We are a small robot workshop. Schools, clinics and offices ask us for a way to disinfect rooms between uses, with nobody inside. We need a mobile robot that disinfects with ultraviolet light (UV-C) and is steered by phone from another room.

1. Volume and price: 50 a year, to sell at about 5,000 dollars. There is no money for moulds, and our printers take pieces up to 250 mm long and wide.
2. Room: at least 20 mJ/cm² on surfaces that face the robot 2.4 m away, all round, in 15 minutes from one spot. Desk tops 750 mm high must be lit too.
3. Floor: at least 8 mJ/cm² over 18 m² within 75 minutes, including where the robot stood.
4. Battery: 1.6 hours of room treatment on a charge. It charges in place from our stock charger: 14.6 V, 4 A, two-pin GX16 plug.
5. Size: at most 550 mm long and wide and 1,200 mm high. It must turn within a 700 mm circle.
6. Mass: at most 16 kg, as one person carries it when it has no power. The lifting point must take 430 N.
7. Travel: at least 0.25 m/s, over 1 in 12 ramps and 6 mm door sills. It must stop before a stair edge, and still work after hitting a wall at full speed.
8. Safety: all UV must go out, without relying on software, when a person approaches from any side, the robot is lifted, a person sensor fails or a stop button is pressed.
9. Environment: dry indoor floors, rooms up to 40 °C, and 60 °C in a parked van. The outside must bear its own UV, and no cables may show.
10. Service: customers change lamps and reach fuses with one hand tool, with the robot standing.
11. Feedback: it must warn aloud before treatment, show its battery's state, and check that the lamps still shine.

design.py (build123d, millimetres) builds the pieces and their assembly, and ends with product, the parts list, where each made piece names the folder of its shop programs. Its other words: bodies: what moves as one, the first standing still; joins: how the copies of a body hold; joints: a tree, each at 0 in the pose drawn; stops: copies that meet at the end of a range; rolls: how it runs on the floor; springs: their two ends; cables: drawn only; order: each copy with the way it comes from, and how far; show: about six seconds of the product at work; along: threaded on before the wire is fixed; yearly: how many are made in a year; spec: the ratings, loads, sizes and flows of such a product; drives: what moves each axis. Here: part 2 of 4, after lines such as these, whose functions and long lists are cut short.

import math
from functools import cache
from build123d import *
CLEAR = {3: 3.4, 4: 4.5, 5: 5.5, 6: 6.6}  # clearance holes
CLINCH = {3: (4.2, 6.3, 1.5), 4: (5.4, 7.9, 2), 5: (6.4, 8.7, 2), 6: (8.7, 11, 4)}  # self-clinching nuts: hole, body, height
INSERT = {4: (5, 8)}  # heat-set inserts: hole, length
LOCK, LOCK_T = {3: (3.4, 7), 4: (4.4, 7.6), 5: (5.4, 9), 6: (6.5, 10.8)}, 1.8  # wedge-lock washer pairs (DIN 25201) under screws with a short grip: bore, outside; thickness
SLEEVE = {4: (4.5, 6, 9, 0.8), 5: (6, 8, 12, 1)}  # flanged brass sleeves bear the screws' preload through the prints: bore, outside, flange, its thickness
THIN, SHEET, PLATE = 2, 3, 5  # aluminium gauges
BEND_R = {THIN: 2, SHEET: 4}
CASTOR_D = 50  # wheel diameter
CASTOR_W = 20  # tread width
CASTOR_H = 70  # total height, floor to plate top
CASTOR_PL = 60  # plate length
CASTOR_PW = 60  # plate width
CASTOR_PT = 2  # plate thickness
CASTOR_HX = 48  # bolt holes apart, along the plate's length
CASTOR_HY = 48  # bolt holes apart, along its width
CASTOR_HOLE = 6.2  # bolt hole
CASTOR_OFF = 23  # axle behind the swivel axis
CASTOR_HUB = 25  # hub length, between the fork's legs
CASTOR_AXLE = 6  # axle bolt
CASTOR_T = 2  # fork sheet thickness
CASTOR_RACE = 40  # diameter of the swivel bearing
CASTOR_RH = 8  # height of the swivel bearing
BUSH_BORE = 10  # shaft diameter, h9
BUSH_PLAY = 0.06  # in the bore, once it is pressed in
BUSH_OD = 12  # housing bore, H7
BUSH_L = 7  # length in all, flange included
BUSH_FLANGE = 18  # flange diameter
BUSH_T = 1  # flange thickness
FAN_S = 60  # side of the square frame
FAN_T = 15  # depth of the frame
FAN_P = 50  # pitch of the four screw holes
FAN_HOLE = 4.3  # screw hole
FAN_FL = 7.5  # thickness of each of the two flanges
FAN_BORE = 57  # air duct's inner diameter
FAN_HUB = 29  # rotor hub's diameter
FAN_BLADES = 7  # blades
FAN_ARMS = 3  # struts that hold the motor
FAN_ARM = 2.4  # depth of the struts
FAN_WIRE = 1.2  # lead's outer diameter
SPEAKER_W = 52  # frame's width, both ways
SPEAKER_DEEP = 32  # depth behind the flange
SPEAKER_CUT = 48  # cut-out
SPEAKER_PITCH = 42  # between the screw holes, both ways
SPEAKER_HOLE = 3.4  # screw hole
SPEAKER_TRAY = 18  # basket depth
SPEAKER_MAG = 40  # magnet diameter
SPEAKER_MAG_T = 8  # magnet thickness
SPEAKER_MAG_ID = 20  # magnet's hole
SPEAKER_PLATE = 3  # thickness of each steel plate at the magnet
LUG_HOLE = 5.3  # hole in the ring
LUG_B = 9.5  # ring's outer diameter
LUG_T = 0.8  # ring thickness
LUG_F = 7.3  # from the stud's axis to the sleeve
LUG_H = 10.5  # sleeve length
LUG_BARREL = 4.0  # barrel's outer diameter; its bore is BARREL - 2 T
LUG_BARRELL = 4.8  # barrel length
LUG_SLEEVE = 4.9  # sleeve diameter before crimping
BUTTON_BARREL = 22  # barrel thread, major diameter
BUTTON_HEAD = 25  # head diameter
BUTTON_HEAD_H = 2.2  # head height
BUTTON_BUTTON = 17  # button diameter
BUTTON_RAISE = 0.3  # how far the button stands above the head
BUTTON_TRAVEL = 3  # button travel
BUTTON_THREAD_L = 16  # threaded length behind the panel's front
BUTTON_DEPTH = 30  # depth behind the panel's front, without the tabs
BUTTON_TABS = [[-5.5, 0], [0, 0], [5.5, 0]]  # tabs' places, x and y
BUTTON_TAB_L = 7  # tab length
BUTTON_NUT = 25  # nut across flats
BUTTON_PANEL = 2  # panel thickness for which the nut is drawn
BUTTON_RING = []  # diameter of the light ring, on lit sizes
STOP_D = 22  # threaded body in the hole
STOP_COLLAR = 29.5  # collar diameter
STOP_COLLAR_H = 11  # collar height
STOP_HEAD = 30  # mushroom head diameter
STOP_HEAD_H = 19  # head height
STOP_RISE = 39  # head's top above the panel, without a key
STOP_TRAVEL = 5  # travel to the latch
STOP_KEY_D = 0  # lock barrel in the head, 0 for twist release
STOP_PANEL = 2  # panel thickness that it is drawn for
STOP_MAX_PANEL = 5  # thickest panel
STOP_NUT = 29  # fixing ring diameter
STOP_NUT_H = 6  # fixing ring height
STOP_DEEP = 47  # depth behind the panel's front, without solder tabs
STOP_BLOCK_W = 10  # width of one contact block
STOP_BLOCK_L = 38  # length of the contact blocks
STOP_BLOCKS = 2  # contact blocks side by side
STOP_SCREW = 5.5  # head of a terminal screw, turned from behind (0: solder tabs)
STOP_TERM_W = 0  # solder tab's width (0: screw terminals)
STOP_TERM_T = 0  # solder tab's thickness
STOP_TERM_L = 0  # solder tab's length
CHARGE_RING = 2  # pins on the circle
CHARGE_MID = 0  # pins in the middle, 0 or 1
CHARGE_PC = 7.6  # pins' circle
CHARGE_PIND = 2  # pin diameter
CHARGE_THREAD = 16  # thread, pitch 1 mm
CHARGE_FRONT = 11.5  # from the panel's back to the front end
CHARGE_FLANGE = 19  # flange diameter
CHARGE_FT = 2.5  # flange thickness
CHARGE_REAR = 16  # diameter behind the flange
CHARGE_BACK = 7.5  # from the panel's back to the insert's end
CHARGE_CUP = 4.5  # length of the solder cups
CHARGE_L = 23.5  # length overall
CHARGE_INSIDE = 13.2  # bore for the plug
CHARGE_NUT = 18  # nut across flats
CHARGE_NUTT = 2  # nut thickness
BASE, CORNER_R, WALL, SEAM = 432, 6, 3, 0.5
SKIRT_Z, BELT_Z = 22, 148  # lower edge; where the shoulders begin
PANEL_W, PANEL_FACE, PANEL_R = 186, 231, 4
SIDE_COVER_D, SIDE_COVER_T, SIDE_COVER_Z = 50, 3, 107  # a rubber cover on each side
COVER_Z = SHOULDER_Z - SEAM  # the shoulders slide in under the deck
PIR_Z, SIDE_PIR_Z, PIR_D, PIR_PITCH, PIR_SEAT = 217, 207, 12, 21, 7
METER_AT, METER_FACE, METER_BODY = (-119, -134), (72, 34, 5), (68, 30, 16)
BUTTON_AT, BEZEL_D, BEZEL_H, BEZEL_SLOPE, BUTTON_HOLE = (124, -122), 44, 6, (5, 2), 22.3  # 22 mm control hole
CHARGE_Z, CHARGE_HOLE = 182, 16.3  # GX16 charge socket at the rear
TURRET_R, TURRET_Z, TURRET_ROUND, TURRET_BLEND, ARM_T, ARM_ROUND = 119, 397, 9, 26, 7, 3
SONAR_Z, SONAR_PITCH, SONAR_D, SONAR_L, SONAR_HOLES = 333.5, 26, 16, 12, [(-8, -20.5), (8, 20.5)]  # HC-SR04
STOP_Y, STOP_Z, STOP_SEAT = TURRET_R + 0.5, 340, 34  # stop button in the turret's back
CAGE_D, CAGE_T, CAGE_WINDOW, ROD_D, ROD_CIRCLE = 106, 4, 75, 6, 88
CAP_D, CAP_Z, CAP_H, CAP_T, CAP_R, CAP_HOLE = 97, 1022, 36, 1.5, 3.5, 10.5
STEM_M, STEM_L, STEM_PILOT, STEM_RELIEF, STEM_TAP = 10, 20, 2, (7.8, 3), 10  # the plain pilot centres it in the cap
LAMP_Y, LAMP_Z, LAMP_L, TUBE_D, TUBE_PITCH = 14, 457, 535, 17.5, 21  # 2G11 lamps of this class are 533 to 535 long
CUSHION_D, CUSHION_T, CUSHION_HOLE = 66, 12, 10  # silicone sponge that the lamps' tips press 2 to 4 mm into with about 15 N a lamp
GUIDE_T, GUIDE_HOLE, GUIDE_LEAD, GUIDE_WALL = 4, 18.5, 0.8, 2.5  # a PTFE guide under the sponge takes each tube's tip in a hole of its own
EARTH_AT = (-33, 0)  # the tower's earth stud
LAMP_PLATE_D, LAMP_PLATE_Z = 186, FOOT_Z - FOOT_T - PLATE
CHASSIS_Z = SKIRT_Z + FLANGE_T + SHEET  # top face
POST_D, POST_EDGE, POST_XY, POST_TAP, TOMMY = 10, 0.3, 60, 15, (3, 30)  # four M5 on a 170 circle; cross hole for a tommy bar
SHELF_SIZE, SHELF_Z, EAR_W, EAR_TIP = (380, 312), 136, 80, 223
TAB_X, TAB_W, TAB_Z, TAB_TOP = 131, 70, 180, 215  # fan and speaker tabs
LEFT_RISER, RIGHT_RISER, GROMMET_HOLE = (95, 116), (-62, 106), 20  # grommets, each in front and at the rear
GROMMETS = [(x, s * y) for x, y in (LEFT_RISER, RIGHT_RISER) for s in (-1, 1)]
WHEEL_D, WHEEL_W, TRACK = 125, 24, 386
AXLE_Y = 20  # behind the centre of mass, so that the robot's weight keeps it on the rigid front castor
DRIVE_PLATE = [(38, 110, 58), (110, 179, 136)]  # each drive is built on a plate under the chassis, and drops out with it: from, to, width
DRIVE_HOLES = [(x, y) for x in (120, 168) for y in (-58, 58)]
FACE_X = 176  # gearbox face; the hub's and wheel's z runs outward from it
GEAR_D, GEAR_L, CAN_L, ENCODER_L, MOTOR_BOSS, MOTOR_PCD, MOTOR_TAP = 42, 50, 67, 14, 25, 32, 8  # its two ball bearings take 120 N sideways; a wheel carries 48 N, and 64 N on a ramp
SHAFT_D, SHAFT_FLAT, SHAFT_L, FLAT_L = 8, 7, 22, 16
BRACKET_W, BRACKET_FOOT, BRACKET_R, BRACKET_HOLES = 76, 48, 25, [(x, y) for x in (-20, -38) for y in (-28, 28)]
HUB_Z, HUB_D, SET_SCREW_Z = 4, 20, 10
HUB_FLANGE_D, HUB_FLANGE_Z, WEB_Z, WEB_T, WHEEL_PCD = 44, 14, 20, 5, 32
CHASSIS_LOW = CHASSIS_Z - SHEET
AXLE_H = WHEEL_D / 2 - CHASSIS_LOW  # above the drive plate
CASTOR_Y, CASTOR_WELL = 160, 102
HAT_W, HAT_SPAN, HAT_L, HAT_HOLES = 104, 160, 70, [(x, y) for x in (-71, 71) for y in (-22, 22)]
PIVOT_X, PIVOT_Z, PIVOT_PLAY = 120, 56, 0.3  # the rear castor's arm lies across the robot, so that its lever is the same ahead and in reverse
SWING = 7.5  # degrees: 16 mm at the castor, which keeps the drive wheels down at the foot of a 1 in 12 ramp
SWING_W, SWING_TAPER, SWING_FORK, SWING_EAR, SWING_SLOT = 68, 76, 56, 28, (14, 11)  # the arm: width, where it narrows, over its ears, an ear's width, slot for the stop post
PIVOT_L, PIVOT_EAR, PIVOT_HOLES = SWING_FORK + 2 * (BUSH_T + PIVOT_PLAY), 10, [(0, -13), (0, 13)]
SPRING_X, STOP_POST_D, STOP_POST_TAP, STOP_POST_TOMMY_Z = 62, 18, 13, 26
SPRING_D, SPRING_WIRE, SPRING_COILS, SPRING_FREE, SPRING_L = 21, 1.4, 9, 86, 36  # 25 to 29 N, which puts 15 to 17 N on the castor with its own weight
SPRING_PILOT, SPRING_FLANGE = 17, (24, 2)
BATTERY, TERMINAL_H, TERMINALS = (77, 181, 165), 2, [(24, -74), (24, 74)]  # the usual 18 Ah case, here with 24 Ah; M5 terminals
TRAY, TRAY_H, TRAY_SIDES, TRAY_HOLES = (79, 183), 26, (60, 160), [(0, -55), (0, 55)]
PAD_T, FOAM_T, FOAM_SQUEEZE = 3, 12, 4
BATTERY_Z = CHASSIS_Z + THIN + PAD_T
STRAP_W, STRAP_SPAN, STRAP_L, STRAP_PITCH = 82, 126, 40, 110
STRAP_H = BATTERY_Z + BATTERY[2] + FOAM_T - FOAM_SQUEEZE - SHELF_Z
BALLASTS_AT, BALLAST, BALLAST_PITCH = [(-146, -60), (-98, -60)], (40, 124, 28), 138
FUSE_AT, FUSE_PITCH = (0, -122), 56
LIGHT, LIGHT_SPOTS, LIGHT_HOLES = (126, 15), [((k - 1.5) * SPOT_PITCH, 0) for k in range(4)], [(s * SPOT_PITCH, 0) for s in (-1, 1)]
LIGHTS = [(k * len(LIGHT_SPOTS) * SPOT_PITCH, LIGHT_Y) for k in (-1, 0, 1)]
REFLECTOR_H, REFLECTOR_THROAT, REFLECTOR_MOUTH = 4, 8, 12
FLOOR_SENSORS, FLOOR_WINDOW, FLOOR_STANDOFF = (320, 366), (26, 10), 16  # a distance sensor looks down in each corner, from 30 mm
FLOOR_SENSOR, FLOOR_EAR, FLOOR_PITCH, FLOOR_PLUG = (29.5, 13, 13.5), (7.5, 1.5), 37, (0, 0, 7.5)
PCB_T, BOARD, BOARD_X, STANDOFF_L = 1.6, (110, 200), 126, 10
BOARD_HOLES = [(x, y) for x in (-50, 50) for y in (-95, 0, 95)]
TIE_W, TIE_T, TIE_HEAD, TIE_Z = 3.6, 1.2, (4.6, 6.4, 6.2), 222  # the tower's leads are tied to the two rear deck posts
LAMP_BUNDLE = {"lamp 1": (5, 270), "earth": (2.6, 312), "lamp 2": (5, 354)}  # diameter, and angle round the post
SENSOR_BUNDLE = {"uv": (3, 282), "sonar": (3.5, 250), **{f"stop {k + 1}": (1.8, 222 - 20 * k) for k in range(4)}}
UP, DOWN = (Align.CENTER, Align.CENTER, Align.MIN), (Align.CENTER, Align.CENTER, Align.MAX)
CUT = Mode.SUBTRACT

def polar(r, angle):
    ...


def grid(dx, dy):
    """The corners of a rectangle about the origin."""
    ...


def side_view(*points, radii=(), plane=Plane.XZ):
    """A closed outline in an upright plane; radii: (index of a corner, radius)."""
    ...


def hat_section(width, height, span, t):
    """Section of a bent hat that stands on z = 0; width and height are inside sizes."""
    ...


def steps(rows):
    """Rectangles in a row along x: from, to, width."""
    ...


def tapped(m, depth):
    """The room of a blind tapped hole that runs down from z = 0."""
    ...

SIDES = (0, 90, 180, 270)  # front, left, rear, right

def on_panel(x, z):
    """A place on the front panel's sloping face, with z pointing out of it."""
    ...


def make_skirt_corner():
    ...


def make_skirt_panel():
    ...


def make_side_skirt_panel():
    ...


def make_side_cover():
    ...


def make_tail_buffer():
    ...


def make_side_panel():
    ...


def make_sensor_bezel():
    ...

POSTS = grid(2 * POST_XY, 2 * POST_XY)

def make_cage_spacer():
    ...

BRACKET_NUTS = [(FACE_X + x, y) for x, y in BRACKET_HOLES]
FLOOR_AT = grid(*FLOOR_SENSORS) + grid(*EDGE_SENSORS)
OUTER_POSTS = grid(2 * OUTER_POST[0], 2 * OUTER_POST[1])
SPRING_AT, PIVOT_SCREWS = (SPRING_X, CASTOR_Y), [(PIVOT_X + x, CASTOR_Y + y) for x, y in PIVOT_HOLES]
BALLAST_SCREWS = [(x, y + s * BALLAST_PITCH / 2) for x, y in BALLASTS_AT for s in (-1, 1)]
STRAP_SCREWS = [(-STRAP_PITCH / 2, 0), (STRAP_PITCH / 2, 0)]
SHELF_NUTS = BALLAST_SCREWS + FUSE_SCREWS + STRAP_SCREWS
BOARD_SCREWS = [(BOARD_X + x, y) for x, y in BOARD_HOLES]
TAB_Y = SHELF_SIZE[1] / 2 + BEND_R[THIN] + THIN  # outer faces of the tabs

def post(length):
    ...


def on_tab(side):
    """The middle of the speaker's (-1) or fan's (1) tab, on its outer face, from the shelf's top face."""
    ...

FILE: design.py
def make_shelf():
    r, edge, top = BEND_R[THIN], SHELF_SIZE[1] / 2, TAB_TOP - SHELF_Z
    with BuildPart() as shelf:
        with BuildSketch() as plan:
            Rectangle(*SHELF_SIZE)
            Rectangle(EAR_W, 2 * EAR_TIP)  # ears that back the panels
            Rectangle(2 * EAR_TIP, EAR_W)
            fillet(plan.vertices(), 6)
            RectangleRounded(BATTERY[0] + 3, BATTERY[1] + 3, 3, mode=CUT)
        extrude(amount=-THIN)
        for points, d in ((POSTS + OUTER_POSTS, CLEAR[5]), (SHELF_NUTS, CLINCH[4][0]), (BOARD_SCREWS, CLINCH[3][0]), (GROMMETS, GROMMET_HOLE)):
            with Locations(*points):
                Hole(d / 2)
        for side, opening, pitch, m in ((-1, SPEAKER_CUT, SPEAKER_PITCH, 3), (1, FAN_BORE, FAN_P, 4)):
            section = [(edge - 1, -THIN), (TAB_Y, -THIN), (TAB_Y, top), (TAB_Y - THIN, top), (TAB_Y - THIN, 0), (edge - 1, 0)]
            extrude(side_view(*[(side * y, z) for y, z in section], radii=[(1, r + THIN), (4, r)], plane=Plane.YZ.offset(-side * TAB_X)), TAB_W / 2, both=True)
            fillet(shelf.edges().filter_by(Axis.Y).filter_by(lambda e: e.center().Z > top - 1 and e.center().Y * side > 0), 4)
            with Locations(on_tab(side)):
                Cylinder(opening / 2, THIN, align=DOWN, mode=CUT)
                with GridLocations(pitch, pitch, 2, 2):
                    Cylinder(CLINCH[m][0] / 2, THIN, align=DOWN, mode=CUT)
    return shelf.part


def make_battery_tray():
    r = BEND_R[THIN]
    with BuildPart() as tray:
        with BuildSketch():
            Rectangle(TRAY[0] - 2 * r, TRAY[1] - 2 * r)
        extrude(amount=THIN)
        for plane, inside, wide in ((Plane.XZ, TRAY[0] / 2, TRAY_SIDES[1]), (Plane.YZ, TRAY[1] / 2, TRAY_SIDES[0])):
            out = inside + THIN
            extrude(side_view((-out, TRAY_H), (-out, 0), (out, 0), (out, TRAY_H), (inside, TRAY_H), (inside, THIN), (-inside, THIN), (-inside, TRAY_H),
                              radii=[(1, r + THIN), (2, r + THIN), (5, r), (6, r)], plane=plane), wide / 2, both=True)
        fillet(tray.edges().group_by(Axis.Z)[-1].filter_by(lambda e: e.length < THIN + 0.1), 3)
        with Locations(*TRAY_HOLES):
            Hole(CLEAR[4] / 2)
    return tray.part


def make_battery_pad():
    with BuildPart() as pad:
        with BuildSketch():
            RectangleRounded(TRAY[0] - 6, TRAY[1] - 6, 4)
        extrude(amount=PAD_T)
        with Locations(*TRAY_HOLES):
            Hole(6)
    return pad.part


def make_battery_strap():
    with BuildPart() as strap:
        extrude(hat_section(STRAP_W, STRAP_H, STRAP_SPAN, THIN), STRAP_L / 2, both=True)
        fillet(strap.edges().filter_by(Axis.Z).filter_by(lambda e: abs(e.center().X) > STRAP_SPAN / 2 - 1), 3)
        with Locations(*STRAP_SCREWS):
            Hole(CLEAR[4] / 2)
    return strap.part


def make_strap_pad():
    with BuildPart() as pad:
        with BuildSketch():
            RectangleRounded(STRAP_W - 12, STRAP_L - 4, 3)
        extrude(amount=FOAM_T)
    return pad.part


def make_reflector():
    """A cone for each LED; the bar also carries their heat to the chassis."""
    with BuildPart() as reflector:
        Box(*LIGHT, REFLECTOR_H, align=UP)
        with Locations(*[Location((x, y, 0), (180, 0, 0)) for x, y in LIGHT_SPOTS]):
            CounterSinkHole(REFLECTOR_THROAT / 2, REFLECTOR_MOUTH / 2, counter_sink_angle=90)
        with Locations(*LIGHT_HOLES):
            Hole(CLEAR[3] / 2)
    return reflector.part


def make_light_board():
    with BuildPart() as board:
        with BuildSketch():
            RectangleRounded(*LIGHT, 1)
        extrude(amount=PCB_T)
        with Locations(*LIGHT_HOLES):
            Hole(1.6)
    return board.part


def make_controller_board():
    with BuildPart() as board:
        with BuildSketch():
            RectangleRounded(*BOARD, 3)
        extrude(amount=PCB_T)
        with Locations(*BOARD_HOLES):
            Hole(1.6)
    return board.part


# ---------------------------------------------------------------- Drive

MOTOR_HOLES = [polar(MOTOR_PCD / 2, a + 45) for a in SIDES]
WHEEL_HOLES = [polar(WHEEL_PCD / 2, a + 45) for a in SIDES]
HUB_END, HUB_DRILL, PILOT_D = WEB_Z + WEB_T, 7.8, HUB_D - 0.1


def make_drive_plate():
    with BuildPart() as plate:
        with BuildSketch() as plan:
            add(steps(DRIVE_PLATE))
            fillet(plan.vertices(), 5)
        extrude(amount=SHEET)
        for points, d in ((BRACKET_NUTS, CLINCH[4][0]), (DRIVE_HOLES, CLEAR[4])):
            with Locations(*points):
                Hole(d / 2)
    return plate.part


def make_motor_bracket():
    r, top = BEND_R[SHEET], AXLE_H + BRACKET_R
    with BuildPart() as bracket:
        extrude(side_view((-BRACKET_FOOT, 0), (SHEET, 0), (SHEET, top), (0, top), (0, SHEET), (-BRACKET_FOOT, SHEET), radii=[(1, r + SHEET), (4, r)]), BRACKET_W / 2, both=True)
        chamfer(bracket.edges().filter_by(Axis.X).group_by(Axis.Z)[-1], BRACKET_R)
        fillet(bracket.edges().filter_by(Axis.X).filter_by(lambda e: e.center().Z > AXLE_H - 1), 8)
        fillet(bracket.edges().filter_by(Axis.Z).group_by(Axis.X)[0], 4)
        with Locations(*BRACKET_HOLES):
            Hole(CLEAR[4] / 2)
        with Locations(Plane((0, 0, AXLE_H), (0, 0, 1), (1, 0, 0))):
            Hole(MOTOR_BOSS / 2 + 0.1)
            with Locations(*MOTOR_HOLES):
                Hole(CLEAR[4] / 2)
    return bracket.part


def make_wheel_hub():
    body, flange, pilot, bore = HUB_D / 2, HUB_FLANGE_D / 2, PILOT_D / 2, SHAFT_D / 2
    with BuildPart() as hub:
        revolve(side_view((bore + 0.4, HUB_Z), (body - 0.5, HUB_Z), (body, HUB_Z + 0.5), (body, HUB_FLANGE_Z), (flange, HUB_FLANGE_Z), (flange, WEB_Z), (pilot, WEB_Z),
                          (pilot, HUB_END - 0.5), (pilot - 0.5, HUB_END), (HUB_DRILL / 2, HUB_END), (HUB_DRILL / 2, SHAFT_L), (bore, SHAFT_L), (bore, HUB_Z + 0.4)), Axis.Z)
        with Locations(*WHEEL_HOLES):
            Hole(2)  # M4
        with Locations(Location((0, 0, SET_SCREW_Z), (0, 90, 0))):
            Cylinder(2.5, HUB_D, align=UP, mode=CUT)  # M5
    return hub.part


def make_gearbox():
    with BuildPart() as box:
        Cylinder(GEAR_D / 2, GEAR_L, align=DOWN)
        chamfer(box.edges().filter_by(GeomType.CIRCLE), 0.4)
        Cylinder(MOTOR_BOSS / 2, 2.5, align=UP)
        with Locations(*MOTOR_HOLES):
            Cylinder(2, MOTOR_TAP, align=DOWN, mode=CUT)  # M4
        Cylinder(SHAFT_D / 2 + 0.1, 14, mode=CUT)
    return box.part


MOTOR_PLUG = (GEAR_D / 2 + 2, 0, -GEAR_L - CAN_L - ENCODER_L / 2)


def make_motor():
    with BuildPart() as motor:
        with Locations((0, 0, -GEAR_L)):
            Cylinder(GEAR_D / 2 - 0.1, CAN_L, align=DOWN)
        fillet(motor.edges().group_by(Axis.Z)[0], 1)
        with Locations((0, 0, -GEAR_L - CAN_L)):
            Cylinder(GEAR_D / 2 - 2, ENCODER_L, align=DOWN)  # Hall encoder under its cap
        with Locations(MOTOR_PLUG):
            Box(8, 15, 6, align=(Align.MAX, Align.CENTER, Align.CENTER))  # six-way plug
    return motor.part


def make_motor_shaft():
    with BuildPart() as shaft:
        with Locations((0, 0, SHAFT_L)):
            Cylinder(SHAFT_D / 2, SHAFT_L + 7, align=DOWN)
        chamfer(shaft.edges().group_by(Axis.Z)[-1], 0.4)
        with Locations((SHAFT_FLAT, 0, SHAFT_L)):
            Box(SHAFT_D, SHAFT_D, FLAT_L, align=DOWN, mode=CUT)
    return shaft.part


RIM_R, RIM_Z = 52, TRACK / 2 - FACE_X - WHEEL_W / 2


def make_rim():
    barrel, out = RIM_R - 4, RIM_Z + WHEEL_W
    with BuildPart() as rim:
        revolve(side_view((HUB_D / 2, WEB_Z), (barrel, WEB_Z), (barrel, RIM_Z), (RIM_R, RIM_Z), (RIM_R, out), (barrel, out), (barrel, WEB_Z + WEB_T), (HUB_D / 2, WEB_Z + WEB_T),
                          radii=[(1, 3), (6, 2)]), Axis.Z)
        with PolarLocations(34, 8):
            Hole(8)
        with Locations(*WHEEL_HOLES):
            Hole(CLEAR[4] / 2)
    return rim.part


def make_tyre():
    with BuildPart() as tyre:
        revolve(side_view((RIM_R, RIM_Z), (WHEEL_D / 2, RIM_Z), (WHEEL_D / 2, RIM_Z + WHEEL_W), (RIM_R, RIM_Z + WHEEL_W), radii=[(1, 5), (2, 5)]), Axis.Z)
    return tyre.part


# ---------------------------------------------------------------- Castors

CASTOR_SEAT = CASTOR_H - CHASSIS_Z  # the castors' plates, above the chassis
SWING_TOP = CASTOR_H + SHEET
BUMP_Z = round(PIVOT_Z + (SWING_TOP - PIVOT_Z) / math.cos(math.radians(SWING)) + (PIVOT_X - SPRING_X + SPRING_PILOT / 2) * math.tan(math.radians(SWING)), 1)  # the arm's upper stop
STOP_POST_L, SPRING_GUIDE_L = BUMP_Z - CHASSIS_Z, SWING_TOP + SPRING_L + SPRING_FLANGE[1] - BUMP_Z
CASTOR_BOLTS = grid(CASTOR_HX, CASTOR_HY)


def make_castor_bracket():
    with BuildPart() as bracket:
        extrude(hat_section(HAT_W, CASTOR_SEAT, HAT_SPAN, SHEET), HAT_L / 2, both=True)
        fillet(bracket.edges().filter_by(Axis.Z).filter_by(lambda e: abs(e.center().X) > HAT_SPAN / 2 - 1), 4)
        for points, d in ((HAT_HOLES, CLEAR[4]), (CASTOR_BOLTS, CLINCH[6][0])):
            with Locations(*points):
                Hole(d / 2)
    return bracket.part


def channel(width, base, tips):
    """Section of a bent channel across y, by its outside: the width, the level of its base, and that of its tips."""
    a, r, inside = width / 2, BEND_R[SHEET], base + math.copysign(SHEET, tips - base)
    return side_view((-a, tips), (-a, base), (a, base), (a, tips), (a - SHEET, tips), (a - SHEET, inside), (SHEET - a, inside), (SHEET - a, tips),
                     radii=[(1, r + SHEET), (2, r + SHEET), (5, r), (6, r)], plane=Plane.YZ)


def make_swing_arm():
    """Built about the castor's swivel, with its underside on z = 0."""
    tip, neck, start, pivot = SWING_W / 2, SWING_FORK / 2 - BEND_R[SHEET] - SHEET, PIVOT_X - SWING_EAR / 2, PIVOT_Z - CASTOR_H
    half = [(-tip, tip), (SWING_TAPER, tip), (start - 2 * SHEET, neck), (start, neck)]
    with BuildPart() as arm:
        extrude(side_view(*half[::-1], *[(x, -y) for x, y in half], radii=[(2, 10), (3, 6), (4, 6), (5, 10)], plane=Plane.XY), SHEET, dir=(0, 0, 1))
        extrude(Pos(PIVOT_X, 0, 0) * channel(SWING_FORK, SHEET, pivot - SWING_EAR / 2), SWING_EAR / 2, both=True)
        fillet(arm.edges().filter_by(Axis.Y).group_by(Axis.Z)[0], 6)
        with BuildSketch():
            with Locations((SPRING_X + SWING_SLOT[1] / 2, 0)):
                SlotOverall(*SWING_SLOT, align=(Align.MAX, Align.CENTER))
        extrude(amount=SHEET, mode=CUT)
        with Locations(*CASTOR_BOLTS):
            Hole(CLINCH[6][0] / 2)
        with Locations(Location((PIVOT_X, 0, pivot), (90, 0, 0))):
            Hole(BUSH_OD / 2)
    return arm.part


def make_pivot_bracket():
    high = PIVOT_Z - CHASSIS_Z
    with BuildPart() as bracket:
        extrude(channel(PIVOT_L + 2 * SHEET, 0, high + PIVOT_EAR), SWING_EAR / 2, both=True)
        fillet(bracket.edges().filter_by(Axis.Y).group_by(Axis.Z)[-1], 6)
        with Locations(*PIVOT_HOLES):
            Hole(CLEAR[4] / 2)
        with Locations(Location((0, 0, high), (90, 0, 0))):
            Hole(CLEAR[5] / 2)
    return bracket.part


def make_pivot_shaft():
    return post(PIVOT_L)


def make_pivot_bush():
    bore, body, low = (BUSH_BORE + BUSH_PLAY) / 2, BUSH_OD / 2, BUSH_T - BUSH_L
    with BuildPart() as bush:
        revolve(side_view((bore, low), (body - 0.5, low), (body, low + 0.8), (body, 0), (BUSH_FLANGE / 2, 0), (BUSH_FLANGE / 2, BUSH_T), (bore + 0.3, BUSH_T), (bore, BUSH_T - 0.3)), Axis.Z)
    return bush.part


def make_stop_post():
    """The arm rests on its shoulder; its neck passes through the arm's slot, clear of it."""
    foot, neck, top = STOP_POST_D / 2, POST_D / 2, STOP_POST_L
    with BuildPart() as stop_post:
        revolve(side_view((0, 0), (foot - POST_EDGE, 0), (foot, POST_EDGE), (foot, CASTOR_SEAT), (neck, CASTOR_SEAT), (neck, top - 0.5), (neck - 0.5, top), (0, top)), Axis.Z)
        with Locations(Location((0, 0, top)), Location((0, 0, 0), (180, 0, 0))):
            add(tapped(5, STOP_POST_TAP), mode=CUT)
        with Locations(Location((0, 0, STOP_POST_TOMMY_Z), (90, 0, 0))):
            Hole(TOMMY[0] / 2)
    return stop_post.part


def make_spring_guide():
    """The spring bears under its flange, and the arm's stroke ends at its foot."""
    (flange, t), pilot, top = SPRING_FLANGE, SPRING_PILOT / 2, SPRING_GUIDE_L
    with BuildPart() as guide:
        revolve(side_view((0, 0), (pilot, 0), (pilot, top - t), (flange / 2, top - t), (flange / 2, top), (0, top)), Axis.Z)
        Hole(CLEAR[5] / 2)
    return guide.part


def make_castor_spring():
    return washer(SPRING_D - 2 * SPRING_WIRE, SPRING_D, SPRING_L)


# ---------------------------------------------------------------- Bought electrics

def make_battery():
    with BuildPart() as battery:
        with BuildSketch():
            RectangleRounded(*BATTERY[:2], 5)
        extrude(amount=BATTERY[2])
        fillet(battery.edges().group_by(Axis.Z)[-1], 2)
        with BuildSketch(Plane.XY.offset(BATTERY[2] - 20)):  # seam of the lid
            Rectangle(*BATTERY[:2])
            RectangleRounded(BATTERY[0] - 1.6, BATTERY[1] - 1.6, 4, mode=CUT)
        extrude(amount=1, mode=CUT)
        with Locations(*[(x, y, BATTERY[2] + TERMINAL_H) for x, y in TERMINALS]):
            Cylinder(6, TERMINAL_H, align=DOWN)
            Hole(2.5, 12)
    return battery.part


FUSE_H, FUSE_EAR, FUSE_LEADS = 18, 3, 32


def make_fuse_holder():
    with BuildPart() as holder:
        with BuildSketch():
            SlotOverall(FUSE_PITCH + 14, 14)
            with GridLocations(FUSE_PITCH, 0, 2, 1):
                Circle(CLEAR[4] / 2, mode=CUT)
        extrude(amount=FUSE_EAR)
        with BuildSketch():
            RectangleRounded(42, 18, 2)
        extrude(amount=FUSE_H)
        with Locations((0, 0, FUSE_H)):
            Box(19, 5, 9, align=UP)  # the blade fuse
    return holder.part


BALLAST_EAR, BALLAST_OUT, BALLAST_TERMINALS = 1, 52, (22, 10, 4)


def make_ballast():
    w, long, h = BALLAST
    with BuildPart() as ballast:
        Box(w, long, h, align=UP)
        fillet(ballast.edges().filter_by(Axis.Y).group_by(Axis.Z)[-1], 3)
        with BuildSketch():
            RectangleRounded(w, BALLAST_PITCH + 12, 3)
            with GridLocations(0, BALLAST_PITCH, 1, 2):
                Circle(CLEAR[4] / 2, mode=CUT)
        extrude(amount=BALLAST_EAR)
        with Locations((0, -BALLAST_OUT, h), (0, BALLAST_OUT, h)):
            Box(*BALLAST_TERMINALS, align=UP)  # shrouded push-in terminals: 12 V in front, lamp and earth at the rear
    return ballast.part


PIR_PLUG, PYRO_D = (0, 0, -8), 8.3


def make_pir_board():
    with BuildPart() as board:
        Box(28, 16, PCB_T, align=DOWN)
        with GridLocations(PIR_PITCH, 0, 2, 1):
            Hole(1.2)
        Box(10, 6, -PIR_PLUG[2], align=DOWN)
        Cylinder(PYRO_D / 2, 4.5, align=UP)  # the pyroelectric can
    return board.part


def make_pir_lens():
    with BuildPart() as lens:
        grip, top = PYRO_D / 2 - 0.04, PIR_SEAT + 6
        revolve(side_view((grip, 0), (PIR_D / 2, 0), (PIR_D / 2, top), (0, top), (0, top - 0.8), (grip, top - 0.8), radii=[(2, 5.5), (5, 3.8)]), Axis.Z)
    return lens.part


SONAR_PLUG = (6, 0, -8)


def make_sonar_board():
    with BuildPart() as board:
        Box(20, 45, PCB_T, align=DOWN)
        with Locations(*SONAR_HOLES):
            Hole(1.2)
        with Locations(SONAR_PLUG):
            Box(6, 12, -SONAR_PLUG[2], align=UP)
    return board.part


def make_sonar_can():
    with BuildPart() as can:
        revolve(side_view((0, 0), (SONAR_D / 2, 0), (SONAR_D / 2, SONAR_L), (6, SONAR_L), (6, SONAR_L - 3), (3, SONAR_L - 3), (0, SONAR_L - 1.5)), Axis.Z)
    return can.part


def make_floor_sensor():
    """It hangs by its ears, which lie on z = 0, and looks down."""
    (long, wide, deep), (ear, t) = FLOOR_SENSOR, FLOOR_EAR
    with BuildPart() as sensor:
        with BuildSketch():
            SlotOverall(FLOOR_PITCH + ear, ear)
            with GridLocations(FLOOR_PITCH, 0, 2, 1):
                Circle(1.6, mode=CUT)
        extrude(amount=t)
        with Locations((0, 0, t)):
            Box(long, wide, deep, align=DOWN)
            Box(8, 4, FLOOR_PLUG[2] - t, align=UP)  # three-way plug
        with Locations((-8, 0, t - deep), (8, 0, t - deep)):
            Cylinder(3.5, 1, align=UP, mode=CUT)  # the lenses of sender and receiver
    return sensor.part


def make_meter():
    long, wide, deep = METER_BODY
    with BuildPart() as meter:
        with BuildSketch():
            RectangleRounded(*METER_FACE[:2], 2)
        extrude(amount=METER_FACE[2])
        chamfer(meter.edges().group_by(Axis.Z)[-1], 1)
        with Locations((0, 0, METER_FACE[2])):
            Box(long - 10, wide - 8, 0.8, align=DOWN, mode=CUT)  # display
        Box(long, wide, deep, align=DOWN)
        with GridLocations(long - 2.6, 0, 2, 1):
            Box(2.6, 12, deep - 2, align=DOWN, mode=CUT)
        for s in (-1, 1):  # sprung latches
            x = s * long / 2
            extrude(side_view((x, 1 - deep), (x, -9), (x + s * 0.7, -WALL - 0.5), (x + s * 0.7, -WALL), (x - s * 0.9, -WALL), (x - s * 0.9, 1 - deep)), 5, both=True)
    return meter.part


def make_grommet():
    r = GROMMET_HOLE / 2
    with BuildPart() as grommet:
        revolve(side_view((7.5, 2), (12.5, 2), (12.5, 0), (r, 0), (r, -THIN), (r + 1.2, -THIN), (r - 1, -THIN - 3), (7.5, -THIN - 3), radii=[(0, 0.4), (1, 0.8), (7, 0.4)]), Axis.Z)
    return grommet.part


def beside_post(d, angle):
    """The middle of a lead that lies against a post."""
    return polar((POST_D + d) / 2 + 0.1, angle)


def cable_tie(bundle):
    with BuildSketch() as rounds:
        Circle(POST_D / 2)
        for d, angle in bundle.values():
            with Locations(beside_post(d, angle)):
                Circle(d / 2 + 0.05)
    with BuildSketch() as loop:
        make_hull(rounds.edges())
    with BuildPart() as tie:
        with BuildSketch():
            offset(loop.sketch, TIE_T)
            add(loop.sketch, mode=CUT)
        extrude(amount=TIE_W / 2, both=True)
        with Locations(Rot(0, 0, 90) * Pos(POST_D / 2 + 0.2, 0)):
            Box(*TIE_HEAD, align=(Align.MIN, Align.CENTER, Align.CENTER))
    return tie.part


def make_lamp_lead_tie():
    return cable_tie(LAMP_BUNDLE)


def make_sensor_lead_tie():
    return cable_tie(SENSOR_BUNDLE)


def make_castor_plate():
    with BuildPart() as plate:
        with Locations((0, 0, -CASTOR_PT / 2)):
            Box(CASTOR_PL, CASTOR_PW, CASTOR_PT)
        fillet(plate.edges().filter_by(Axis.Z), 2.5 * CASTOR_PT)
        with GridLocations(CASTOR_HX, CASTOR_HY, 2, 2):
            Hole(CASTOR_HOLE / 2)
        with Locations((0, 0, -CASTOR_PT)):  # upper ball race
            Cone(0.36 * CASTOR_RACE, 0.46 * CASTOR_RACE, 0.45 * CASTOR_RH, rotation=(180, 0, 0), align=(Align.CENTER, Align.CENTER, Align.MIN))
        floor = CASTOR_PT + CASTOR_RH + CASTOR_T
        with Locations((0, 0, -floor / 2 - 0.2)):  # king pin, riveted under the fork
            Cylinder(CASTOR_AXLE / 2 + 1, floor + 0.4 - CASTOR_PT)
        with Locations((0, 0, -floor - 0.2)):
            Cone(0.8 * CASTOR_AXLE + 1, 0.6 * CASTOR_AXLE, 0.3 * CASTOR_AXLE, rotation=(180, 0, 0), align=(Align.CENTER, Align.CENTER, Align.MIN))
        Cylinder(0.8 * CASTOR_AXLE, CASTOR_PT, mode=Mode.SUBTRACT)  # the pin's head lies sunk in the plate
    return plate.part


def make_castor_fork():
    top, axle = -CASTOR_PT - CASTOR_RH, CASTOR_D / 2 - CASTOR_H
    with BuildPart() as fork:
        with BuildSketch(Plane.YZ):  # bent sheet: a crown and two legs
            with Locations((0, top - CASTOR_H)):
                RectangleRounded(CASTOR_HUB + 2 * CASTOR_T, 2 * CASTOR_H, 2.5 * CASTOR_T)
                RectangleRounded(CASTOR_HUB, 2 * CASTOR_H - 2 * CASTOR_T, 1.5 * CASTOR_T, mode=Mode.SUBTRACT)
        extrude(amount=2 * CASTOR_D, both=True)
        with BuildSketch(Plane.XZ):  # outline from the side
            with Locations((-CASTOR_OFF, axle)):
                Circle(1.3 * CASTOR_AXLE)
            with Locations((0, top - CASTOR_RH / 2)):
                Rectangle(CASTOR_RACE, CASTOR_RH)
            make_hull()
        extrude(amount=CASTOR_D, both=True, mode=Mode.INTERSECT)
        with Locations((0, 0, top)):  # lower ball race
            Cone(CASTOR_RACE / 2, 0.46 * CASTOR_RACE, 0.5 * CASTOR_RH, align=(Align.CENTER, Align.CENTER, Align.MIN))
        with Locations((0, 0, top)):
            Cylinder(CASTOR_AXLE / 2 + 1.1, 3 * CASTOR_RH, mode=Mode.SUBTRACT)
        with Locations(Location((-CASTOR_OFF, 0, axle), (90, 0, 0))):
            Cylinder(CASTOR_AXLE / 2, CASTOR_HUB + 2 * CASTOR_T + 1.6 * CASTOR_AXLE)
        for side in (-1, 1):  # bolt head and nut
            with BuildSketch(Plane((-CASTOR_OFF, side * (CASTOR_HUB / 2 + CASTOR_T), axle), (1, 0, 0), (0, side, 0))):
                RegularPolygon(0.8 * CASTOR_AXLE, 6, major_radius=False)
            extrude(amount=0.65 * CASTOR_AXLE)
    return fork.part


def make_castor_wheel():
    with BuildPart() as wheel:
        with Locations(Location((-CASTOR_OFF, 0, CASTOR_D / 2 - CASTOR_H), (90, 0, 0))):
            Cylinder(CASTOR_D / 2, CASTOR_W)
        fillet(wheel.edges().filter_by(GeomType.CIRCLE), 0.16 * CASTOR_W)
        for side in (-1, 1):
            with Locations(Location((-CASTOR_OFF, side * CASTOR_W / 2, CASTOR_D / 2 - CASTOR_H), (90, 0, 0))):
                Cylinder(0.38 * CASTOR_D, 0.06 * CASTOR_W, mode=Mode.SUBTRACT)  # the rim lies in from the tread
                Cylinder(0.33 * CASTOR_D, 0.6 * CASTOR_W, mode=Mode.SUBTRACT)
        with Locations(Location((-CASTOR_OFF, 0, CASTOR_D / 2 - CASTOR_H), (90, 0, 0))):
            Cylinder(0.9 * CASTOR_AXLE + 2, CASTOR_HUB - 0.4)
            Cylinder(CASTOR_AXLE / 2 + 0.1, 2 * CASTOR_HUB, mode=Mode.SUBTRACT)
    return wheel.part


def make_fan_frame():
    with BuildPart() as frame:
        with BuildSketch(Plane.XY, Plane.XY.offset(FAN_T - FAN_FL)):
            RectangleRounded(FAN_S, FAN_S, (FAN_S - FAN_P) * 0.42)
        extrude(amount=FAN_FL)
        with Locations((0, 0, FAN_T / 2)):
            Cylinder(FAN_S / 2 - 0.2, FAN_T)
            Cylinder(FAN_BORE / 2, FAN_T, mode=Mode.SUBTRACT)
        with Locations((0, 0, FAN_ARM / 2)):
            Cylinder(FAN_HUB / 2, FAN_ARM)  # motor's base, with the circuit board inside
        reach = (FAN_BORE + 1 - FAN_HUB) / 2 + 1
        for k in range(FAN_ARMS):
            with Locations(Location((0, 0, 0), (0, 0, 360 / FAN_ARMS * k - 90)) * Location((FAN_HUB / 2 - 1 + reach / 2, 0, FAN_ARM / 2))):
                Box(reach, 2 * FAN_WIRE + 1.4, FAN_ARM)
        with Locations(*[(x, y, FAN_T / 2) for x in (-FAN_P / 2, FAN_P / 2) for y in (-FAN_P / 2, FAN_P / 2)]):
            Cylinder(FAN_HOLE / 2, FAN_T, mode=Mode.SUBTRACT)
        with Locations((0, -FAN_HUB / 2 + 1 - FAN_S / 2, FAN_WIRE / 2)):
            Box(2 * FAN_WIRE + 0.1, FAN_S, FAN_WIRE + 0.1, mode=Mode.SUBTRACT)  # the leads' channel, out through the flange
    return frame.part


def make_fan_rotor():
    low, high = FAN_ARM + 0.4, FAN_T - 0.5
    tall, tip = high - low - 0.8, FAN_BORE / 2 - 0.012 * FAN_S - 0.1
    with BuildPart() as blade:
        for r, lean in ((FAN_HUB / 2 - 0.6, 48), (tip + 2, 28)):
            c, s = math.cos(math.radians(lean)), math.sin(math.radians(lean))
            half = tall / s / 2 * 0.94
            with BuildSketch(Plane((r, 0, (low + high) / 2), (0, c, s), (1, 0, 0))):
                with BuildLine():
                    ThreePointArc((-half, 0), (0, half * 0.14 + 0.5 + FAN_S / 150), (half, 0))
                    ThreePointArc((half, 0), (0, half * 0.14), (-half, 0))
                make_face()
        loft()
        with Locations((0, 0, (low + high) / 2)):
            Cylinder(tip, high - low, mode=Mode.INTERSECT)
    with BuildPart() as rotor:
        with Locations((0, 0, (low + high) / 2)):
            Cylinder(FAN_HUB / 2, high - low)
        fillet(rotor.edges().group_by(Axis.Z)[-1], FAN_HUB * 0.04)
        for k in range(FAN_BLADES):
            add(blade.part.rotate(Axis.Z, 360 / FAN_BLADES * k))
    return rotor.part


def make_fan_leads():
    start, end = -FAN_HUB / 2 + 0.9, -FAN_S / 2 - 12  # the first 12 mm of about 300
    with BuildPart() as leads:
        with Locations(*[Location((x, (start + end) / 2, FAN_WIRE / 2), (90, 0, 0)) for x in (-FAN_WIRE / 2, FAN_WIRE / 2)]):
            Cylinder(FAN_WIRE / 2 - 0.02, start - end)
    return leads.part


def make_speaker_frame():
    a, b = SPEAKER_CUT / 2 - 1.5, min(SPEAKER_MAG / 2 + 3, SPEAKER_CUT / 2 - 2)
    with BuildPart() as frame:
        with BuildSketch(Plane.XZ):  # 0.8 mm sheet, pressed to a bowl
            with BuildLine():
                Polyline((0, -SPEAKER_TRAY), (b, -SPEAKER_TRAY), (a + 0.9, 0), (a + 0.9, 0.8), (a, 0.8), (b - 0.9, -SPEAKER_TRAY + 0.8), (0, -SPEAKER_TRAY + 0.8), close=True)
            make_face()
        revolve(axis=Axis.Z)
        with PolarLocations((a + b) / 2, 4):
            with Locations((0, 0, -SPEAKER_TRAY * 0.48)):
                Box(12, SPEAKER_CUT * 0.42, SPEAKER_TRAY * 0.5, mode=Mode.SUBTRACT)  # windows behind the cone
        with BuildSketch():
            with BuildSketch(mode=Mode.PRIVATE) as rounds:
                Circle(SPEAKER_W / 2)
                with GridLocations(SPEAKER_PITCH, SPEAKER_PITCH, 2, 2):
                    Circle(SPEAKER_HOLE)
            make_hull(rounds.sketch.edges())
            Circle(a, mode=Mode.SUBTRACT)
            with GridLocations(SPEAKER_PITCH, SPEAKER_PITCH, 2, 2):
                Circle(SPEAKER_HOLE / 2, mode=Mode.SUBTRACT)
        extrude(amount=0.8)
        with Locations((0, 0, -SPEAKER_TRAY), (0, 0, -SPEAKER_TRAY - SPEAKER_PLATE - SPEAKER_MAG_T)):
            Cylinder(SPEAKER_MAG / 2 - 1, SPEAKER_PLATE, align=(Align.CENTER, Align.CENTER, Align.MAX))
        with Locations((0, 0, -SPEAKER_TRAY)):
            Cylinder(SPEAKER_MAG_ID / 2 - 2, SPEAKER_DEEP - SPEAKER_TRAY, align=(Align.CENTER, Align.CENTER, Align.MAX))  # the pole
    return frame.part


def make_speaker_magnet():
    with BuildPart() as magnet:
        with Locations((0, 0, -SPEAKER_TRAY - SPEAKER_PLATE)):
            Cylinder(SPEAKER_MAG / 2, SPEAKER_MAG_T, align=(Align.CENTER, Align.CENTER, Align.MAX))
            Cylinder(SPEAKER_MAG_ID / 2, SPEAKER_MAG_T, align=(Align.CENTER, Align.CENTER, Align.MAX), mode=Mode.SUBTRACT)
        chamfer(magnet.edges().filter_by(GeomType.CIRCLE), 0.5)
    return magnet.part


def make_speaker_cone():
    a, c, low, roll = SPEAKER_CUT / 2 - 1.5, SPEAKER_MAG_ID / 2 - 1.4, -SPEAKER_TRAY + 2.5, 0.08 * SPEAKER_W
    with BuildPart() as cone:
        with BuildSketch(Plane.XZ):  # edge, half-round roll, cone and dust cap: one curve drawn twice, 0.4 mm apart
            with BuildLine():
                for z in (0.8, 1.2):
                    Line((a + 1.5, z), (a - 0.5, z))
                    ThreePointArc((a - 0.5, z), (a - 0.5 - roll / 2, z + 0.35 * roll), (a - 0.5 - roll, z))
                    Line((a - 0.5 - roll, z), (c, low + z))
                    ThreePointArc((c, low + z), (c / 2, low + z + 0.26 * c), (0, low + z + 0.35 * c))
                Line((a + 1.5, 0.8), (a + 1.5, 1.2))
                Line((0, low + 0.35 * c + 0.8), (0, low + 0.35 * c + 1.2))
            make_face()
        revolve(axis=Axis.Z)
        with BuildSketch(Plane.XY.offset(0.8)):  # the card ring that holds the edge down
            Circle(SPEAKER_W / 2 - 0.5)
            Circle(a + 0.5, mode=Mode.SUBTRACT)
            with GridLocations(SPEAKER_PITCH, SPEAKER_PITCH, 2, 2):
                Circle(SPEAKER_HOLE, mode=Mode.SUBTRACT)
        extrude(amount=1.2)
    return cone.part


def make_speaker_terminals():
    inner = SPEAKER_MAG / 2 - 0.9
    long = min(SPEAKER_CUT / 2 - 0.8, SPEAKER_MAG / 2 + 8) - inner  # so that the tags pass the cut-out
    with BuildPart() as terminals:
        with Locations((0, -inner, -SPEAKER_TRAY)):
            Box(10, 2.8, 1, align=(Align.CENTER, Align.MAX, Align.MAX))  # fibre board under the bowl's floor
        with Locations((-3, -inner, -SPEAKER_TRAY - 1), (3, -inner, -SPEAKER_TRAY - 1)):
            Box(2.4, long, 0.5, align=(Align.CENTER, Align.MAX, Align.MAX))
    return terminals.part


def make_lug_terminal():
    with BuildPart() as terminal:
        with BuildSketch():
            Circle(LUG_B / 2)
            with Locations((LUG_F / 2 - 0.1, 0)):
                Rectangle(LUG_F - 0.2, 0.85 * LUG_BARREL)  # the neck, which runs into the barrel
            Circle(LUG_HOLE / 2, mode=Mode.SUBTRACT)
        extrude(amount=LUG_T)
        with BuildSketch(Plane.YZ.offset(LUG_F - 0.8)):
            with Locations((0, LUG_BARREL / 2)):
                Circle(LUG_BARREL / 2)
                Circle(LUG_BARREL / 2 - LUG_T, mode=Mode.SUBTRACT)
        extrude(amount=LUG_BARRELL)
    return terminal.part


def make_lug_sleeve():
    with BuildPart() as sleeve:
        with BuildSketch(Plane.YZ.offset(LUG_F)):
            with Locations((0, LUG_BARREL / 2)):
                Circle(LUG_SLEEVE / 2)
                Circle(LUG_BARREL / 2 + 0.03, mode=Mode.SUBTRACT)
        extrude(amount=LUG_H)
        fillet(sleeve.edges().filter_by(GeomType.CIRCLE).group_by(Axis.X)[-1].sort_by(SortBy.RADIUS)[-1], 0.2)
    return sleeve.part


def make_button_body():
    with BuildPart() as body:
        with Locations((0, 0, BUTTON_HEAD_H / 2)):
            Cylinder(BUTTON_HEAD / 2, BUTTON_HEAD_H)
        chamfer(body.edges().sort_by(Axis.Z)[-1], 0.8)
        with Locations((0, 0, -BUTTON_THREAD_L / 2)):
            Cylinder(BUTTON_BARREL / 2, BUTTON_THREAD_L)
        with Locations((0, 0, -BUTTON_DEPTH / 2)):
            Cylinder(BUTTON_BARREL / 2 - 1, BUTTON_DEPTH)  # plastic switch block
        with Locations(*[(x, y, -BUTTON_DEPTH - BUTTON_TAB_L / 2) for x, y in BUTTON_TABS]):
            Box(0.5, 2.2 if BUTTON_BARREL < 14 else 2.8, BUTTON_TAB_L)
        with Locations(*[Location((x, y, -BUTTON_DEPTH - BUTTON_TAB_L + 2), (0, 90, 0)) for x, y in BUTTON_TABS]):
            Cylinder(0.6, 1, mode=Mode.SUBTRACT)
        for ring in BUTTON_RING:  # light ring round the button
            with Locations((0, 0, BUTTON_HEAD_H)):
                Cylinder(ring / 2, 0.5, mode=Mode.SUBTRACT)
        with Locations((0, 0, BUTTON_HEAD_H - 2.6 - BUTTON_TRAVEL)):
            Cylinder(BUTTON_BUTTON / 2 + 0.1, 9, align=(Align.CENTER, Align.CENTER, Align.MIN), mode=Mode.SUBTRACT)
    return body.part


def make_button_button():
    with BuildPart() as button:
        with Locations((0, 0, BUTTON_HEAD_H - 2.5)):
            Cylinder(BUTTON_BUTTON / 2, 2.5 + BUTTON_RAISE, align=(Align.CENTER, Align.CENTER, Align.MIN))
        fillet(button.edges().sort_by(Axis.Z)[-1], 0.25)
    return button.part


def make_button_nut():
    with BuildPart() as nut:
        with BuildSketch(Plane.XY.offset(-BUTTON_PANEL)):
            RegularPolygon(BUTTON_NUT / 2, 6, major_radius=False)
            Circle(BUTTON_BARREL / 2 + 0.04, mode=Mode.SUBTRACT)
        extrude(amount=-3)
    return nut.part


def make_stop_body():
    with BuildPart() as body:
        Cylinder(STOP_COLLAR / 2, STOP_COLLAR_H, align=(Align.CENTER, Align.CENTER, Align.MIN))
        fillet(body.edges().group_by(Axis.Z)[-1], 1.2)
        Cylinder(STOP_D / 2, STOP_MAX_PANEL + STOP_NUT_H + 2, rotation=(180, 0, 0), align=(Align.CENTER, Align.CENTER, Align.MIN))
        with Locations((0, 0, STOP_COLLAR_H)):
            Cylinder(0.41 * STOP_D + 0.15, 2 * STOP_TRAVEL + 2, mode=Mode.SUBTRACT)  # the head's stem slides here
    return body.part


def make_stop_head():
    with BuildPart() as head:
        with Locations((0, 0, STOP_RISE - STOP_HEAD_H / 2)):
            Cylinder(STOP_HEAD / 2, STOP_HEAD_H)
        fillet(head.edges().group_by(Axis.Z)[-1], 0.5 * STOP_HEAD_H)
        fillet(head.edges().group_by(Axis.Z)[0], 1.5)
        with Locations((0, 0, STOP_COLLAR_H - 0.8)):
            Cylinder(0.41 * STOP_D, STOP_RISE - STOP_COLLAR_H - 2, align=(Align.CENTER, Align.CENTER, Align.MIN))
        if STOP_KEY_D:
            with Locations((0, 0, STOP_RISE - 1)):
                Cylinder(STOP_KEY_D / 2, 5, align=(Align.CENTER, Align.CENTER, Align.MIN))
            with Locations((0, 0, STOP_RISE + 4)):
                Box(2, 0.55 * STOP_KEY_D, 6, mode=Mode.SUBTRACT)  # keyway
        else:
            with BuildSketch(Plane.XY.offset(STOP_RISE)):  # arrows that show the way to turn
                for a in (0, 120, 240):
                    SlotArc(CenterArc((0, 0), 0.19 * STOP_HEAD, a, 60), 0.035 * STOP_HEAD)
                    with Locations(Location((0.19 * STOP_HEAD * math.cos(math.radians(a)), 0.19 * STOP_HEAD * math.sin(math.radians(a)), 0), (0, 0, a + 30))):
                        RegularPolygon(0.07 * STOP_HEAD, 3)
            extrude(amount=-0.7, mode=Mode.SUBTRACT)
    return head.part


def make_stop_nut():
    with BuildPart() as nut:
        with Locations((0, 0, -STOP_PANEL - STOP_NUT_H / 2)):
            Cylinder(STOP_NUT / 2, STOP_NUT_H)
            with PolarLocations(STOP_NUT / 2, 12):
                Cylinder(0.05 * STOP_NUT, STOP_NUT_H, mode=Mode.SUBTRACT)
            Cylinder(STOP_D / 2, STOP_NUT_H, mode=Mode.SUBTRACT)
    return nut.part


def make_stop_contacts():
    top = -STOP_MAX_PANEL - STOP_NUT_H - 2
    with BuildPart() as contacts:
        with Locations((0, 0, top - 3)):
            Box(STOP_COLLAR, STOP_COLLAR, 6)  # coupling on the body's end
        fillet(contacts.edges().filter_by(Axis.Z), 2)
        with Locations((0, 0, (top - 6 - STOP_DEEP) / 2)):
            with GridLocations(STOP_BLOCK_W, 0, STOP_BLOCKS, 1):
                Box(STOP_BLOCK_W - 0.3, STOP_BLOCK_L, STOP_DEEP + top - 6)
        if STOP_SCREW:
            with GridLocations(STOP_BLOCK_W, STOP_BLOCK_L, STOP_BLOCKS, 2):
                with Locations((0, 0, 8 - STOP_DEEP)):
                    Box(4.5, 12, 4.5, mode=Mode.SUBTRACT)  # the wire goes in at the block's end
            with GridLocations(STOP_BLOCK_W, STOP_BLOCK_L - 10, STOP_BLOCKS, 2):
                with Locations((0, 0, -STOP_DEEP)):
                    Cylinder(STOP_SCREW / 2 + 0.5, 6, mode=Mode.SUBTRACT)
                with Locations((0, 0, 2.2 - STOP_DEEP)):
                    Cylinder(STOP_SCREW / 2, 2.4)  # terminal screw, sunk
                with Locations((0, 0, 1 - STOP_DEEP)):
                    Box(STOP_SCREW, 1, 1.6, mode=Mode.SUBTRACT)
        else:
            with Locations((0, 0, -STOP_DEEP - STOP_TERM_L / 2)):
                with GridLocations(STOP_BLOCK_W, STOP_BLOCK_L - 1.6 * STOP_TERM_W, STOP_BLOCKS, 2):
                    Box(STOP_TERM_W, STOP_TERM_T, STOP_TERM_L)
    return contacts.part


def make_charge_shell():
    with BuildPart() as shell:
        with BuildSketch(Plane.XY.offset(-CHARGE_BACK)):
            Circle(CHARGE_REAR / 2)
        extrude(amount=CHARGE_BACK)
        with BuildSketch(Plane.XY.offset(-CHARGE_FT)):
            Circle(CHARGE_FLANGE / 2)
        extrude(amount=CHARGE_FT)
        with BuildSketch():
            Circle(CHARGE_THREAD / 2)
        extrude(amount=CHARGE_FRONT)
        chamfer(shell.faces().sort_by(Axis.Z)[-1].edges(), 0.4)
        Cylinder(CHARGE_INSIDE / 2, 3 * CHARGE_L, mode=Mode.SUBTRACT)
        with Locations((0, CHARGE_INSIDE / 2, 0)):  # the slot for the plug's key
            Box(2.2, 1.2, CHARGE_FRONT + 1, align=(Align.CENTER, Align.CENTER, Align.MIN), mode=Mode.SUBTRACT)
    return shell.part


def make_charge_insert():
    with BuildPart() as insert:
        with Locations((0, 0, -CHARGE_BACK)):
            Cylinder(CHARGE_INSIDE / 2 - 0.03, CHARGE_BACK + 1, align=(Align.CENTER, Align.CENTER, Align.MIN))
        with PolarLocations(CHARGE_PC / 2, CHARGE_RING, start_angle=90 + 180 / CHARGE_RING):
            Cylinder(CHARGE_PIND / 2 + 0.03, 3 * CHARGE_L, mode=Mode.SUBTRACT)
        if CHARGE_MID:
            Cylinder(CHARGE_PIND / 2 + 0.03, 3 * CHARGE_L, mode=Mode.SUBTRACT)
    return insert.part


def make_charge_pins():
    with BuildPart() as pins:
        with BuildSketch(Plane.XY.offset(-CHARGE_BACK - CHARGE_CUP)) as ends:
            with PolarLocations(CHARGE_PC / 2, CHARGE_RING, start_angle=90 + 180 / CHARGE_RING):
                Circle(CHARGE_PIND / 2)
            if CHARGE_MID:
                Circle(CHARGE_PIND / 2)
        extrude(amount=CHARGE_L - 2)
        chamfer(pins.faces().group_by(Axis.Z)[-1].edges(), 0.2 * CHARGE_PIND)
        with BuildSketch(Plane.XY.offset(-CHARGE_BACK - CHARGE_CUP)):  # hollow ends for the solder
            with PolarLocations(CHARGE_PC / 2, CHARGE_RING, start_angle=90 + 180 / CHARGE_RING):
                Circle(0.32 * CHARGE_PIND)
            if CHARGE_MID:
                Circle(0.32 * CHARGE_PIND)
        extrude(amount=CHARGE_CUP - 0.5, mode=Mode.SUBTRACT)
    return pins.part


def make_charge_nut():
    with BuildPart() as nut:
        with BuildSketch(Plane.XY.offset(2)):
            RegularPolygon(CHARGE_NUT / 2, 6, major_radius=False)
            Circle(CHARGE_THREAD / 2 + 0.04, mode=Mode.SUBTRACT)
        extrude(amount=CHARGE_NUTT)
    return nut.part


# ---------------------------------------------------------------- Standard parts

HEADS = {"ISO7380": {3: (5.7, 1.65, 2), 4: (7.6, 2.2, 2.5), 5: (9.5, 2.75, 3), 6: (10.5, 3.3, 4)}, "ISO4762": {3: (5.5, 3, 2.5), 4: (7, 4, 3)},  # head, its height, key
         "ISO10642": {4: (8.96, 2.48, 2.5), 5: (11.2, 3.1, 3)}, "ISO4026": {5: (5, 0, 2.5)}, "TAPPING": {2.2: (4.2, 1.8, 1.4)}}


@cache
def screw(standard, d, length):
    across, high, key = HEADS[standard][d]
    r, a = d / 2, across / 2
    dome = [(0, high), (0.5 * a, high), (0.9 * a, 0.45 * high), (a, 0.15 * high), (a, 0), (r, 0)]
    head = {"ISO4762": [(0, high), (0.9 * a, high), (a, 0.9 * high), (a, 0), (r, 0)], "ISO10642": [(0, 0), (a, 0), (r, -high)], "ISO4026": [(0, 0), (r, 0)]}.get(standard, dome)
    tip = [(r, 0.8 * d - length), (0.1 * d, -length)] if standard == "TAPPING" else [(r, 0.12 * d - length), (0.38 * d, -length)]
    with BuildPart() as part:
        revolve(side_view(*head, *tip, (0, -length)), Axis.Z)
        with BuildSketch(Plane.XY.offset(head[0][1])):
            RegularPolygon(key / 2, 4 if standard == "TAPPING" else 6, major_radius=False)
        extrude(amount=-0.4 * d, mode=CUT)
    return part.part


@cache
def stud(d, length):
    with BuildPart() as part:
        Cylinder(d / 2, length, align=DOWN)
        chamfer(part.edges().filter_by(GeomType.CIRCLE), 0.12 * d)
    return part.part


@cache
def dowel(d, length):
    with BuildPart() as part:
        Cylinder(d / 2, length, align=UP)
        chamfer(part.edges().filter_by(GeomType.CIRCLE), 0.1 * d)
    return part.part


@cache
def washer(bore, outside, t):
    with BuildPart() as part:
        Cylinder(outside / 2, t, align=UP)
        Hole(bore / 2)
    return part.part


def lock_washer(m):
    return washer(*LOCK[m], LOCK_T)


@cache
def sleeve(m, length):
    """Its flange lies on z = 0, and its shank is as long as the print is thick."""
    bore, outside, flange, t = SLEEVE[m]
    with BuildPart() as part:
        Cylinder(outside / 2, length, align=DOWN)
        chamfer(part.edges().group_by(Axis.Z)[0], 0.3)
        Cylinder(flange / 2, t, align=UP)
        Hole(bore / 2)
    return part.part


@cache
def nut(m, flats, high, collar=0):
    with BuildPart() as part:
        with BuildSketch():
            RegularPolygon(flats / 2, 6, major_radius=False)
        extrude(amount=high)
        Cylinder(0.47 * flats, high + collar, align=UP)
        Hole(m / 2)
    return part.part


@cache
def clinch_nut(m):
    shank, body, high = CLINCH[m]
    with BuildPart() as part:
        revolve(side_view((m / 2, -0.9), (shank / 2, -0.9), (shank / 2, 0), (body / 2, 0), (body / 2, high), (m / 2, high)), Axis.Z)
    return part.part


@cache
def insert(m):
    with BuildPart() as part:
        Cylinder(INSERT[m][0] / 2, INSERT[m][1], align=DOWN)
        Hole(m / 2)
    return part.part


# ---------------------------------------------------------------- Places

def at(points, z, under=False):
    """Places on a level face; under: upside down."""
    return [Location((x, y, z), (180 * under, 0, 0)) for x, y in points]


def each(places, others):
    return [a * b for a in places for b in others]


AROUND = [Rot(0, 0, a) for a in SIDES]
SHELF_LOW, DRIVE_LOW = SHELF_Z - THIN, CHASSIS_LOW - SHEET
AXLES = [Pos(0, AXLE_Y, 0) * turn for turn in AROUND[::2]]  # left, right
DRIVES = [p * Plane((FACE_X, 0, WHEEL_D / 2), (0, 0, 1), (1, 0, 0)).location for p in AXLES]
CASTORS = [Location((0, s * CASTOR_Y, CASTOR_H), (0, 0, -90)) for s in (-1, 1)]  # front, rear
TRAIL = Pos(-CASTOR_OFF, 0, CASTOR_D / 2 - CASTOR_H)
SIDE_COVERS = each(AROUND[1::2], [Location((0, -PANEL_FACE, SIDE_COVER_Z), (90, 0, 0))])
SPEAKER, FAN = (Pos(0, 0, SHELF_Z) * on_tab(side) for side in (-1, 1))
PIRS = [turn * on_panel(0, z) * Pos(0, 0, -PIR_SEAT) for turn, z in zip(AROUND, (PIR_Z, SIDE_PIR_Z) * 2)]
STOP, CHARGE = Location((0, STOP_Y, STOP_Z), (-90, 0, 0)), AROUND[2] * on_panel(0, CHARGE_Z) * Pos(0, 0, -WALL)
BUTTON = Pos(*BUTTON_AT, COVER_Z + BEZEL_H)
SONAR = Location((0, SONAR_L - TURRET_R, SONAR_Z), (90, 0, 0))
LAMPS = [(0, -LAMP_Y), (0, LAMP_Y)]
RODS = [polar(ROD_CIRCLE / 2, a) for a in SIDES]
TERMINAL_Z = BATTERY_Z + BATTERY[2] + TERMINAL_H
LUGS = [Location((*TERMINALS[0], TERMINAL_Z), (0, 0, -90)), Location((*TERMINALS[1], TERMINAL_Z))]  # plus, minus
PIVOT = Location((PIVOT_X, CASTOR_Y, PIVOT_Z), (-90, 0, 0))
PIVOT_ENDS = [PIVOT, PIVOT * Rot(180, 0, 0)]  # facing the rear, facing the front
LIGHT_Z = CHASSIS_Z + REFLECTOR_H + PCB_T
LIGHT_BOARDS = [p * Rot(0, 0, 180 * (p.position.X > 0)) for p in at(LIGHTS, LIGHT_Z, True)]  # plugs outward
FLOOR_Z = CHASSIS_LOW + FLOOR_STANDOFF
FLOOR_EYES = at(FLOOR_AT, FLOOR_Z)  # front right, front left, rear right, rear left: the corners, then the ends
CUSHION_PLATE_Z = CAP_Z - STEM_L - THIN
GUIDE_Z = CUSHION_PLATE_Z - CUSHION_T - GUIDE_T
EARTH_NUT_Z = LAMP_PLATE_Z - 2.5
EARTH_LUG = Location((*EARTH_AT, EARTH_NUT_Z), (180, 0, -110))
ON_LOCK, SKIRT_SCREW_Z = Pos(0, 0, LOCK_T), SKIRT_Z - SLEEVE[4][3]
GEARBOX_SEATS, CASTOR_SEATS = each(DRIVES, at(MOTOR_HOLES, SHEET)), each(CASTORS, at(CASTOR_BOLTS, -CASTOR_PT, True))  # where the lock washers lie
PIVOT_SEATS, SPEAKER_SEATS = each(PIVOT_ENDS, [Pos(0, 0, PIVOT_L / 2 + SHEET)]), each([SPEAKER], at(grid(SPEAKER_PITCH, SPEAKER_PITCH), 0.8))
POST_SEATS, SHELF_SEATS = at([*POSTS, *OUTER_POSTS, SPRING_AT], CHASSIS_LOW, True), at(OUTER_POSTS, SHELF_Z)
BALLAST_SEATS, STRAP_SEATS = at(BALLAST_SCREWS, SHELF_Z + BALLAST_EAR), at(STRAP_SCREWS, SHELF_Z + THIN)

if __name__ == "__main__":
    corner, panel, side_skirt, side_cover, buffer = make_skirt_corner(), make_skirt_panel(), make_side_skirt_panel(), make_side_cover(), make_tail_buffer()
    side_panel, sensor_bezel, bracket, hub, spacer = make_side_panel(), make_sensor_bezel(), make_motor_bracket(), make_wheel_hub(), make_cage_spacer()
    gearbox, motor, shaft, rim, tyre = make_gearbox(), make_motor(), make_motor_shaft(), make_rim(), make_tyre()
    castor_plate, fork, castor_wheel, bush, floor_sensor = make_castor_plate(), make_castor_fork(), make_castor_wheel(), make_pivot_bush(), make_floor_sensor()
